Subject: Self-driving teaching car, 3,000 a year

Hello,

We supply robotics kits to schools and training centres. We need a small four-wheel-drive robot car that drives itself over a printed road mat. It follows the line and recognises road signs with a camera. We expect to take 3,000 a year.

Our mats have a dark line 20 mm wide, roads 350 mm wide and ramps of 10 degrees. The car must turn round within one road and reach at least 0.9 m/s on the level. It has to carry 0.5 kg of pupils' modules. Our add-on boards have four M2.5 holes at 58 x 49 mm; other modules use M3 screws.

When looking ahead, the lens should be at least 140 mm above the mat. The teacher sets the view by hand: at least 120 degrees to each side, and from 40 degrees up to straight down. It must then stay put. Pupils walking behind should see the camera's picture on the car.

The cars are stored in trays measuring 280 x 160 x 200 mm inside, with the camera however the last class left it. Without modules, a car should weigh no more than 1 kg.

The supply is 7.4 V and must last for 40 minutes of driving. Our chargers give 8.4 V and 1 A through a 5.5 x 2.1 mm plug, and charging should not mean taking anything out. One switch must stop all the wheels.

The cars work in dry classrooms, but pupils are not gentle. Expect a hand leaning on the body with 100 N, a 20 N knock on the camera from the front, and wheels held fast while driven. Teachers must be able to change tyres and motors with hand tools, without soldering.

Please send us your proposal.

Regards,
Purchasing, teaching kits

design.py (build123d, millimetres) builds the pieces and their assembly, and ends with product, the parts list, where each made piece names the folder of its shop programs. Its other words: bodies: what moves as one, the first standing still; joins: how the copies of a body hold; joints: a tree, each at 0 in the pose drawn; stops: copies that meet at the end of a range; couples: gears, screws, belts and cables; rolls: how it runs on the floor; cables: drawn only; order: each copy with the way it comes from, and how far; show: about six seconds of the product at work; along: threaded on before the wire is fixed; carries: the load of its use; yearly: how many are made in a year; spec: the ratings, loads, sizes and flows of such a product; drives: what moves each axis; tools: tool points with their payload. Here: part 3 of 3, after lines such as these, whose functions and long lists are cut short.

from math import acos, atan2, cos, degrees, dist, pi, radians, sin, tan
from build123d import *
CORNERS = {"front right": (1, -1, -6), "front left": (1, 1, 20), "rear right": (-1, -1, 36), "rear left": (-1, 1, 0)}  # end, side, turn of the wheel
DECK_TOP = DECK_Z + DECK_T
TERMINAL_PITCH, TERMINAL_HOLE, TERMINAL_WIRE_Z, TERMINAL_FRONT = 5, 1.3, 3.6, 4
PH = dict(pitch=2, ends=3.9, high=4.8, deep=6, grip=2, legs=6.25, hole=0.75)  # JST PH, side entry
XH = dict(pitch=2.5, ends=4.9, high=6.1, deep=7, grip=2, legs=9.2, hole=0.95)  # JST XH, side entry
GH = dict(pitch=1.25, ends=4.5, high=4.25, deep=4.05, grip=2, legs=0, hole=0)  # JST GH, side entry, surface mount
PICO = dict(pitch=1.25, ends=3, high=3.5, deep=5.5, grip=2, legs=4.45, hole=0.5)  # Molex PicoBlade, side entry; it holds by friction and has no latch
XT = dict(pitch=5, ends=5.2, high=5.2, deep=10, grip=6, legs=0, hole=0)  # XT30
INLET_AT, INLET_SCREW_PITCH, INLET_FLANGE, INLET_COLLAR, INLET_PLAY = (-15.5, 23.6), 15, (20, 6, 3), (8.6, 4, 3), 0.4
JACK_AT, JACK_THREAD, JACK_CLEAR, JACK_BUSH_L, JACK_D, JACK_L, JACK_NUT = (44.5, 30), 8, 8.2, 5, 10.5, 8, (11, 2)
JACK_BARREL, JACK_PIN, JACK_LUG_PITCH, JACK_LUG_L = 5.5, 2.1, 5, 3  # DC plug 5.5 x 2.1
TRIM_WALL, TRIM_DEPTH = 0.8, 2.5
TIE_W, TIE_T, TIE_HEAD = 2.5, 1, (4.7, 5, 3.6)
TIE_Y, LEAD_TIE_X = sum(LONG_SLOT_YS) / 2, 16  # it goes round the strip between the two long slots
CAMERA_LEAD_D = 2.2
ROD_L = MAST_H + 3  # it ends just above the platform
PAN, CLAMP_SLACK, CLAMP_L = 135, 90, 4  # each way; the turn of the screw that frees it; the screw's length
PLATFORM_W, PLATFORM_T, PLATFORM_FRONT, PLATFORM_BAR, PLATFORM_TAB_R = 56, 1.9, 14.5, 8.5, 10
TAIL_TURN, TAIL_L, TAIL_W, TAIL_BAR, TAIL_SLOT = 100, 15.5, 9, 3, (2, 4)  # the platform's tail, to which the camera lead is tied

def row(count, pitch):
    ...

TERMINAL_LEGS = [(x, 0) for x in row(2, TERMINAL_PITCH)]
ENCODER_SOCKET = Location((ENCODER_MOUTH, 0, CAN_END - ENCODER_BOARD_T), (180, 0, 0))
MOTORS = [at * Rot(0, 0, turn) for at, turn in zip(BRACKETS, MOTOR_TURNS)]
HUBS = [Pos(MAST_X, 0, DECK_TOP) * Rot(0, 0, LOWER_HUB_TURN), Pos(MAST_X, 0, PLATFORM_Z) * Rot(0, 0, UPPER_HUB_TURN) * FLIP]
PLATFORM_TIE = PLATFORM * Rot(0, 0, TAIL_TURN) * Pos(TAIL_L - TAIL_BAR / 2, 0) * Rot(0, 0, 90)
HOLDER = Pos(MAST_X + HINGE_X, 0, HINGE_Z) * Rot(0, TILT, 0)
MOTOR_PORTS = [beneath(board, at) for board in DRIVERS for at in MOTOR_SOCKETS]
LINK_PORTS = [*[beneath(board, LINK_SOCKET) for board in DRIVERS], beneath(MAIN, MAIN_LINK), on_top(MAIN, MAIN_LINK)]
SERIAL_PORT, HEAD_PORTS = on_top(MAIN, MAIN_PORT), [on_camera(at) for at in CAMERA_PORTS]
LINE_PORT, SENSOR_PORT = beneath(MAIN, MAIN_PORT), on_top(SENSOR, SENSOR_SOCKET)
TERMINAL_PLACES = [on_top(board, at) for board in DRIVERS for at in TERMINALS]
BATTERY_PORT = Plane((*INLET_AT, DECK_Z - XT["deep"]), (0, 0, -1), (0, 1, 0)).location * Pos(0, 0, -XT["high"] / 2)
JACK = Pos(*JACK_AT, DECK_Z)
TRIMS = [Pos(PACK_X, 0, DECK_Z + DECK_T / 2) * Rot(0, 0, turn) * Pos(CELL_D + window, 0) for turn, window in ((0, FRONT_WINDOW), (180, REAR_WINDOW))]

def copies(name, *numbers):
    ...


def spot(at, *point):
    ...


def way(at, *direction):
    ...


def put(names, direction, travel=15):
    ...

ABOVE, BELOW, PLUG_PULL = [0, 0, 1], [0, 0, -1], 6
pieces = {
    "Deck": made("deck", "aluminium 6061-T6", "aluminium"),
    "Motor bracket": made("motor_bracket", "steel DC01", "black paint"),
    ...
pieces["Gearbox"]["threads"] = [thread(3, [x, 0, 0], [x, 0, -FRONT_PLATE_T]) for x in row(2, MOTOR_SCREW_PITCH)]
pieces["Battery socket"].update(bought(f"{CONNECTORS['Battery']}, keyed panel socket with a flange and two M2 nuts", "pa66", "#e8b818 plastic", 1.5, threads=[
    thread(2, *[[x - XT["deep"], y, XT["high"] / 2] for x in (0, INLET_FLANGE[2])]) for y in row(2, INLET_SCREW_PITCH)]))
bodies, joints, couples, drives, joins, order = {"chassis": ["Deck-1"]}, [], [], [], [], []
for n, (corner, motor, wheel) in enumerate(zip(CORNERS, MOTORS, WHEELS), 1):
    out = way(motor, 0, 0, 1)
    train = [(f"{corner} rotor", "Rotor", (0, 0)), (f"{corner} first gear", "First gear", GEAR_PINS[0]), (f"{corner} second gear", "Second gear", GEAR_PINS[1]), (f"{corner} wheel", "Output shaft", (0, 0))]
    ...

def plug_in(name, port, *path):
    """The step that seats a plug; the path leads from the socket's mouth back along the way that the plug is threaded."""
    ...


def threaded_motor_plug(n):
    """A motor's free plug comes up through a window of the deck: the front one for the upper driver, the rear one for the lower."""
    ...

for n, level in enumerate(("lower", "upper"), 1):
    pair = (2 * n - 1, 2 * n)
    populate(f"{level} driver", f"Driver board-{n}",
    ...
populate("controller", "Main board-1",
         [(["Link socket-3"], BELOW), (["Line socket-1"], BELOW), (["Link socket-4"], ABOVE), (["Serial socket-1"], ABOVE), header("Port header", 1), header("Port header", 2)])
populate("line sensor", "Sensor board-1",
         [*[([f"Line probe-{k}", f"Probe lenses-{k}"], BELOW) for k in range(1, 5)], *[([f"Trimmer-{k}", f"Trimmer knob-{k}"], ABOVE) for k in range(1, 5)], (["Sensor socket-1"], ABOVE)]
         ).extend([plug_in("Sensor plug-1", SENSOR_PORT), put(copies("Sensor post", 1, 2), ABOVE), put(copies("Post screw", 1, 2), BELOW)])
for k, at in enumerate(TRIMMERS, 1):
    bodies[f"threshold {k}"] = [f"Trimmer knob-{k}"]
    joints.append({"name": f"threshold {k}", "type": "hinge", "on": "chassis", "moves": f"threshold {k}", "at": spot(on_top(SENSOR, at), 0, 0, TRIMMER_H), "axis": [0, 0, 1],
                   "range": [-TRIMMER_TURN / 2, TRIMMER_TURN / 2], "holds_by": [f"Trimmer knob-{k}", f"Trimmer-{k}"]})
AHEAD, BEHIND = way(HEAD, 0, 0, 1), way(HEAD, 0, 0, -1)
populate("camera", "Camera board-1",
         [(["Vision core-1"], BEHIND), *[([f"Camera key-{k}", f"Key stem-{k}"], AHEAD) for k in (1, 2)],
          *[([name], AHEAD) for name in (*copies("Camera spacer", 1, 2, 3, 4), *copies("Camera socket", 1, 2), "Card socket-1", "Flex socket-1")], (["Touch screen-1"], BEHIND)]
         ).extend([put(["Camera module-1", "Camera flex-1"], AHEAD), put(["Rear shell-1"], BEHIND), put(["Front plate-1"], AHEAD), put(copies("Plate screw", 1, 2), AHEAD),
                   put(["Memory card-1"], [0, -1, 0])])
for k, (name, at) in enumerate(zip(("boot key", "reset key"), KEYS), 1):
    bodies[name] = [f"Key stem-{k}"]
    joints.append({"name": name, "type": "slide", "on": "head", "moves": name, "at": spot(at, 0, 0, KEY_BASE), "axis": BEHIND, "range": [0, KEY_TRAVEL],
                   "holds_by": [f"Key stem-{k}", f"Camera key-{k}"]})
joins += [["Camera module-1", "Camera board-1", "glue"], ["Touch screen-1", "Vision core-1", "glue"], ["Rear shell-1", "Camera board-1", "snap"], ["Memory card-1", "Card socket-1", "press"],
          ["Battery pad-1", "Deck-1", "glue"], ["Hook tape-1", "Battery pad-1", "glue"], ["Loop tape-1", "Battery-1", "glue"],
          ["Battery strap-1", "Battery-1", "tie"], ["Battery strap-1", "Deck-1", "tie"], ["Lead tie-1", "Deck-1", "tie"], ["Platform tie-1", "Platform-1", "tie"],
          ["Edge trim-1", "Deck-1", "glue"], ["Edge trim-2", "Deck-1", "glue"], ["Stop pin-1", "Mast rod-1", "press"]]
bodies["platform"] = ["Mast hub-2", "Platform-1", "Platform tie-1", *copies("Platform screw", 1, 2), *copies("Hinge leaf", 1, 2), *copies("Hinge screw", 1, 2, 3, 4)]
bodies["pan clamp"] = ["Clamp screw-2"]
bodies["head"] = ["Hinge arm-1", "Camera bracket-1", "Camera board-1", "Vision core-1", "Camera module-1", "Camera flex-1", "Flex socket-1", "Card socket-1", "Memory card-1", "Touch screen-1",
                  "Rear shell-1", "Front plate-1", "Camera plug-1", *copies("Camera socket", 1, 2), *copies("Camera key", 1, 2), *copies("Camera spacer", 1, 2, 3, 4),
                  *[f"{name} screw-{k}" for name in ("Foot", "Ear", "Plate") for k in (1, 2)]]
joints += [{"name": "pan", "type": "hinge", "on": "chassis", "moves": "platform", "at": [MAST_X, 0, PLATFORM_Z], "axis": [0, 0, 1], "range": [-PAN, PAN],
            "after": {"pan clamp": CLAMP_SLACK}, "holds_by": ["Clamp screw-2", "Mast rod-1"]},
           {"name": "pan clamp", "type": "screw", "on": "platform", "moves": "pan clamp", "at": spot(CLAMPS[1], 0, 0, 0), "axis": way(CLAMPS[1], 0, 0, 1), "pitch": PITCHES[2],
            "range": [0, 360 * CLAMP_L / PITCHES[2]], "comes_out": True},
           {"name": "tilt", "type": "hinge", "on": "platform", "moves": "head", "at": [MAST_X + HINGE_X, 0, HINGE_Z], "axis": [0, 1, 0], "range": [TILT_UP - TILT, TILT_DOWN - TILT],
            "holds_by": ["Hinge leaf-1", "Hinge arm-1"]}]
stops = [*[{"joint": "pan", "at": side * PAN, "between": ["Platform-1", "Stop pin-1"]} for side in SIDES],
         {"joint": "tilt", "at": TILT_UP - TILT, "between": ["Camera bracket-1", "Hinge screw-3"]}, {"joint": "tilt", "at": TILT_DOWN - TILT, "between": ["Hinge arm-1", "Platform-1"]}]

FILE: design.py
# Only one end of a lead is plugged in while its drive or sensor is off the car; the other is threaded through the deck and plugged in last
order += [
    {"group": "camera mast", "steps": [
        {"put": ["Mast rod-1"]}, put(["Stop pin-1"], [-1, 0, 0]), put(["Mast hub-2"], BELOW, ROD_L), put(["Clamp screw-2"], way(HUBS[1], 1, 0, 0)),
        put(["Platform-1"], ABOVE), put(copies("Platform screw", 1, 2), ABOVE), put(["Hinge leaf-1", "Hinge leaf-2", "Hinge arm-1"], ABOVE),
        put(copies("Hinge screw", 1, 2, 3, 4), ABOVE), put(["Camera bracket-1"], way(HOLDER, 0, 0, 1)), put(copies("Foot screw", 1, 2), way(HOLDER, 0, 0, 1)),
        put(["@camera"], way(HOLDER, 0, 0, 1), 50), put(copies("Ear screw", 1, 2), AHEAD)]},
    {"put": ["Deck-1"]},
    *[put([f"Edge trim-{n}"], way(at, -1, 0, 0), 2 * TRIM_DEPTH) for n, at in enumerate(TRIMS, 1)],
    put(["Battery socket-1"], BELOW), put(copies("Socket screw", 1, 2), ABOVE),
    put(copies("Low standoff", *range(1, 9)), ABOVE), put(copies("Standoff screw", *range(1, 9)), BELOW),
    put(["Mast hub-1"], ABOVE), put(copies("Hub screw", 1, 2), ABOVE), put(copies("Hub nut", 1, 2), BELOW),
    put(copies("Skid", 1, 2, 3, 4), BELOW), put(copies("Skid screw", *range(1, 9)), ABOVE),
    *[step for n, corner in enumerate(CORNERS) for step in (put([f"@{corner} drive"], BELOW, 40), put(copies("Bracket screw", *range(4 * n + 1, 4 * n + 5)), ABOVE))],
    put(["@line sensor"], BELOW, 40), put(copies("Post screw", 3, 4), ABOVE),
    put(["@controller"], ABOVE, 25), put(copies("Board screw", 5, 6, 7, 8), ABOVE),
    plug_in("Line plug-1", LINE_PORT),  # its lead comes over the front motors and up through the front window
    # The red and black pair is clamped in the lower driver before the upper one covers its screws
    put(["@lower driver"], ABOVE, 25), put(copies("High standoff", 1, 2, 3, 4), ABOVE, 20), *[threaded_motor_plug(n) for n in (1, 2)],
    put(["@upper driver"], ABOVE, 25), put(copies("Board screw", 1, 2, 3, 4), ABOVE), *[threaded_motor_plug(n) for n in (3, 4)],
    *[plug_in(f"Link plug-{n}", port) for n, port in enumerate(LINK_PORTS, 1)],
    put(["@camera mast"], ABOVE, 20), put(["Clamp screw-1"], way(HUBS[0], 1, 0, 0)),
    plug_in("Camera plug-1", HEAD_PORTS[0]), plug_in("Serial plug-1", SERIAL_PORT), *[{"put": [name], "in_place": "tied"} for name in ("Platform tie-1", "Lead tie-1")],
    put(["Battery pad-1"], BELOW, 35), put(["Hook tape-1", "Loop tape-1"], BELOW, 35), put(["Battery-1"], BELOW, 35), {"put": ["Battery strap-1"], "in_place": "threaded"},
    put(["Charging jack-1"], BELOW, 35), put(["Jack nut-1"], ABOVE), plug_in("Battery plug-1", BATTERY_PORT),
    *[step for n, (corner, motor) in enumerate(zip(CORNERS, MOTORS), 1) for out in [way(motor, 0, 0, 1)] for step in (
        put([f"@{corner} tyre and rim"], out, 20), put([f"Wheel screw-{n}"], out), put([f"Hub cap-{n}"], out))],
]


def wire(d, finish, points, leaves, enters, moving=()):
    """A wire through the points, from the way it leaves its first end to the way it enters its last; the first points lie on the moving bodies."""
    points = [Vector(*p) for p in points]
    headings = [Vector(*leaves), *[((b - a) / (b - a).length ** 2 + (c - b) / (c - b).length ** 2).normalized() for a, b, c in zip(points, points[1:], points[2:])], Vector(*enters)]
    return {"d": d, "finish": finish, "through": [[body, [round(v, 2) for v in p], [round(v, 3) for v in h]]
                                                  for body, p, h in zip([*moving, *["chassis"] * len(points)], points, headings)]}


def plug_back(port, series, y=0):
    return spot(port, series["grip"], y, series["high"] / 2)


def sleeved(d, start, series, course, end, moving=()):
    return wire(d, "black rubber", [plug_back(start, series), *course, plug_back(end, GH)], way(start, 1, 0, 0), way(end, -1, 0, 0), moving)


def loose(d, start, series, course, end, end_series):
    """Six single wires from plug to plug, pin for pin. Each point of the course is x, y, z and the wires' spacing there; they lie in a zigzag that twists evenly."""
    middles = [Vector(*p[:3]) for p in (plug_back(start, series), *course, plug_back(end, end_series))]
    headings = [*[(c - a).normalized() for a, c in zip(middles, middles[2:])], Vector(*way(end, -1, 0, 0))]
    sides, last, rows = [Vector(*way(start, 0, 1, 0))], Vector(*way(end, 0, 1, 0)), []
    for heading in headings:
        sides.append((sides[-1] - heading * sides[-1].dot(heading)).normalized())
    twist = degrees(atan2(sides[-1].cross(last).dot(headings[-1]), sides[-1].dot(last))) / len(course)
    for n, (middle, heading, side, (*_, spacing)) in enumerate(zip(middles[1:], headings, sides[1:], course)):
        across = side.rotate(Axis((0, 0, 0), heading), n * twist)
        stagger = across.cross(heading) * (max(1.2 * d * d - spacing ** 2, 0) ** 0.5 / 2)
        rows.append([middle + across * step + stagger * (-1) ** k for k, step in enumerate(row(6, spacing))])
    return [wire(d, "black rubber", [plug_back(start, series, first), *points, plug_back(end, end_series, y)], way(start, 1, 0, 0), way(end, -1, 0, 0))
            for first, *points, y in zip(row(6, series["pitch"]), *rows, row(6, end_series["pitch"]))]


def clamp(terminal, pole):
    return spot(terminal, *TERMINAL_LEGS[pole], TERMINAL_WIRE_Z)


WIRE_COLOURS = ("#e02a22 plastic", "black plastic")
MOTOR_COURSES = (
    [(42, -7, 74.5, 1.8), (48, -1, 67, 1.6), (54, 5, 58, 1.3), (53, 3.5, 50.5, 0.8), (46.5, -4, 46.5, 0.7), (43, -7, 39.5, 0.7), (42.5, -7, 30, 0.8)],
    [(41.5, 11, 74.5, 1.8), (48, 13, 67, 1.6), (53, 14, 58.5, 1.3), (52, 12, 51, 0.8), (46, 8, 46.5, 0.7), (43, 7, 39.5, 0.7), (42.5, 7, 30, 0.8)],
    [(43, -4, 56, 1.4), (47.5, 3, 55, 0.8), (42.5, 9.5, 50, 0.7), (34, 5, 50.5, 0.7), (31.5, -10, 49.5, 0.9), (24, -18, 47.5, 1.2), (8, -17, 50, 1.2),
     (-2, -10, 48.5, 0.8), (-4.5, -7, 41, 0.7), (-11, -13, 30, 0.8), (-23, -24, 22, 1.2), (-35, -33, 15.5, 1.4), (-43, -36, 17.5, 1.4), (-47, -37, 26, 1.3),
     (-45, -30, 32.5, 1.2), (-39, -20, 30.5, 1), (-41, -9.5, 24.5, 1.2)],
    [(42, 13, 55.5, 1.4), (46.5, 20.5, 53, 0.8), (40, 23, 48.5, 0.7), (33.5, 16, 48.5, 0.7), (18.5, 7.5, 48.5, 0.9), (4, 5, 49, 0.9), (-3.5, 6, 44, 0.7),
     (-9, 9, 34, 0.8), (-20, 10, 24, 1.4), (-31, 4, 14.5, 1.7), (-40, 5, 17, 1.6)])
SUPPLY_COURSES = (
    [(-16.5, -33, 84), (-14, -39, 77), (-6.5, -40, 69.5), (4, -38, 65.5), (15, -32, 64.5), (23, -22, 65.5), (27, -11, 67.5), (25.5, 3, 69.5), (20.5, 21.5, 70.5),
     (13.5, 34, 69.5), (1.5, 39, 65.5), (-5.5, 32, 62.5)],
    [(-11.5, -32.5, 84.5), (-6.5, -38.5, 78), (2.5, -40, 72), (15, -37, 68), (22.5, -27.5, 64.5), (27, -17.5, 63), (30, 0, 61.5), (24.5, 20.5, 61.5),
     (19, 33.5, 61.5), (6, 37.5, 62.5), (-0.5, 30.5, 62.5)])
SENSOR_COURSE = [(78.6, 0, 23.1, 2.5), (77, 0, 26.5, 2.5), (75.5, 0, 33, 2), (64, 0.5, 38.5, 1.2), (52, -0.5, 38.5, 1), (45, 0, 41, 0.8), (42, 2, 47.5, 0.7),
                 (28, 3.5, 46.5, 0.7), (13.5, 14, 46.5, 0.7), (-8, 32, 46.5, 0.7), (-36.5, 40, 49, 0.7), (-55.5, 46.5, 51, 0.7), (-68, 47.5, 52.5, 0.8)]
LINK_COURSES = (
    [(8, 39, 54.5), (-4, 45.5, 54), (-29, 47.5, 54), (-51, 49, 55)],
    [(8, 39, 76.5), (-4, 45.5, 70), (-29, 47.5, 62), (-51, 49, 61)])
TILT_LOOP = [(87.5, 40.5, 145), (79.5, 43, 139), (75, 36, 131), (74.5, 27, 128.5), (73, 18, 126.5)]
PLATFORM_HOLD = [spot(PLATFORM_TIE, x, 0, PLATFORM_T + CAMERA_LEAD_D / 2) for x in row(3, TAIL_W / 2)]
PAN_LOOP = [(52, 11.5, 117.5), (56, 9, 107), (61, 5, 96), (60.5, 5.5, 85), (55.5, 11, 79), (48.5, 18, 80.5), (41, 26, 82.5), (34, 33.5, 77), (32, 36, 65), (32, 35.5, 54), (27, 35.5, 46.5)]
DECK_HOLD = [(LEAD_TIE_X + x, TIE_Y, DECK_TOP + CAMERA_LEAD_D / 2) for x in (TIE_W, -TIE_W)]
CAMERA_COURSE = [*TILT_LOOP, *PLATFORM_HOLD, *PAN_LOOP, *DECK_HOLD, (0, 38, 46), (-15, 46, 48), (-35, 52, 55), (-62, 52, 60.5), (-70.5, 46.5, 61)]
PACK_COURSES = ([(7, 34, 28), (2, 42, 26), (-10, 41, 21), (-16.5, 31, 18.5)], [(11, 34, 28), (4, 44, 23), (-7.5, 40, 18.5), (-12, 30.5, 18.5)])
CHARGE_COURSES = ([(30, 34, 28), (34, 39.5, 27), (40.5, 38, 25)], [(27, 34, 28), (33, 42, 26), (44.5, 39.5, 24.5)])
FEED_COURSES = (
    [(-17.5, 27.6, 51.8), (-15.5, 35.5, 54.5), (-11, 41, 63), (-8, 40, 75), (-6.5, 34.5, 83.5), (-6, 27.5, 86)],
    [(-12.7, 27.6, 51.8), (-11, 35.5, 54.5), (-7, 41, 62), (-3.5, 40, 74.5), (-2, 34.5, 83.5), (-1, 27.5, 86)])

# Rails
#   7.4 V, 6 A at most: battery (protection board), XT30 plug and socket, two 0.75 mm2 wires, upper driver (6 A fuse, switch), red and black pair, lower driver (fuse, switch).
#   The upper switch cuts all drives. The pack is charged in place, at 8.4 V and 1 A, through the jack on its own charging lead.
#   5 V, 0.5 A, limited to 0.85 A: the upper driver's step-down converter and current limiter, upper link lead, main board (diode), camera lead.
#   3.3 V, 0.3 A: a regulator on each driver (encoders) and on the main board (controller, line sensor). The camera's module makes its own 3.3 and 1.8 V.
# Loads and inputs
#   Front motors, 1.4 A stalled: the upper driver's two AT8236 bridges, by two of each lead's six wires. Rear motors: the lower driver's, likewise.
#   Each bridge limits at the stall current, and a resettable fuse that holds the motor's rated 0.5 A cuts off a jammed wheel in seconds.
#   Encoders: the other four wires, then each driver's ten-way link lead to the controller's timers; the same lead brings the bridges' PWM.
#   Four line probes: six wires to the main board's inputs.
#   Camera: four-way lead to its serial port, tied to the platform and to the deck, with a loop for the tilt and one for the pan.
cables = [
    *[w for port, course, motor in zip(MOTOR_PORTS[2:] + MOTOR_PORTS[:2], MOTOR_COURSES, MOTORS) for w in loose(1.1, port, PH, course, motor * ENCODER_SOCKET, PH)],
    *[wire(2.6, finish, [clamp(TERMINAL_PLACES[3], pole), spot(TERMINAL_PLACES[3], TERMINAL_LEGS[pole][0], -TERMINAL_FRONT, TERMINAL_WIRE_Z), *course, clamp(TERMINAL_PLACES[0], 1 - pole)],
           [0, -1, 0], [0, -1, 0]) for pole, (finish, course) in enumerate(zip(WIRE_COLOURS, SUPPLY_COURSES))],
    # The leads of battery, line sensor, links and camera
    *[w for finish, pack, feed, y, pole in zip(WIRE_COLOURS, PACK_COURSES, FEED_COURSES, row(2, -XT["pitch"]), (1, 0)) for w in (
        wire(2, finish, [*pack, plug_back(BATTERY_PORT, XT, y)], [0, 1, 0], ABOVE),
        wire(2, finish, [spot(BATTERY_PORT, -XT["deep"] - INLET_COLLAR[2], y, XT["high"] / 2), *feed, clamp(TERMINAL_PLACES[2], pole)], ABOVE, [0, -1, 0]))],
    *[wire(1.4, finish, [*course, spot(JACK, x, 0, -JACK_L - JACK_LUG_L)], [0, 1, 0], ABOVE) for finish, course, x in zip(WIRE_COLOURS, CHARGE_COURSES, row(2, JACK_LUG_PITCH))],
    *loose(0.8, SENSOR_PORT, XH, SENSOR_COURSE, LINE_PORT, GH),
    *[sleeved(2.6, driver_port, GH, course, main_port) for driver_port, course, main_port in zip(LINK_PORTS, LINK_COURSES, LINK_PORTS[2:])],
    sleeved(CAMERA_LEAD_D, HEAD_PORTS[0], PICO, CAMERA_COURSE, SERIAL_PORT, ["head"] * 2 + ["platform"] * 9),
]

product = {
    "name": "STM32 vision car",
    "yearly": 3000,
    "pieces": pieces, "bodies": bodies, "joins": joins, "joints": joints, "couples": couples, "drives": drives, "cables": cables, "order": order, "stops": stops,
    "rolls": {"along": [1, 0, 0], "wheels": [[f"{corner} wheel", f"Tyre-{n}"] for n, corner in enumerate(CORNERS, 1)]},
    "tools": [{"on": "Deck-1", "at": [0, 0, DECK_TOP], "payload_kg": 0.5}],
    "carries": [{"on": ["Deck-1"], "newtons": 5}],
    "show": [{"light": True, "seconds": 0.3}, {"move": {"roll": 200}, "seconds": 1.4}, {"move": {"tilt": -35, "pan clamp": CLAMP_SLACK}, "seconds": 0.8},
             {"move": {"pan": 70}, "seconds": 0.7}, {"move": {"pan": -70}, "seconds": 1}, {"move": {"pan": 0, "tilt": 25}, "seconds": 0.7},
             {"move": {"pan clamp": 0, "tilt": 0}, "seconds": 0.5}, {"move": {"roll": 0}, "seconds": 1.3}],
    "spec": {"size": [220, 142, 173], "grams": 800, "volts": 7.4,
             "loads": [{"on": "Deck-1", "newtons": 100, "way": BELOW}, {"on": "Camera bracket-1", "newtons": 20, "way": [-1, 0, 0]}]},  # a hand on the deck, a knock on the head
}
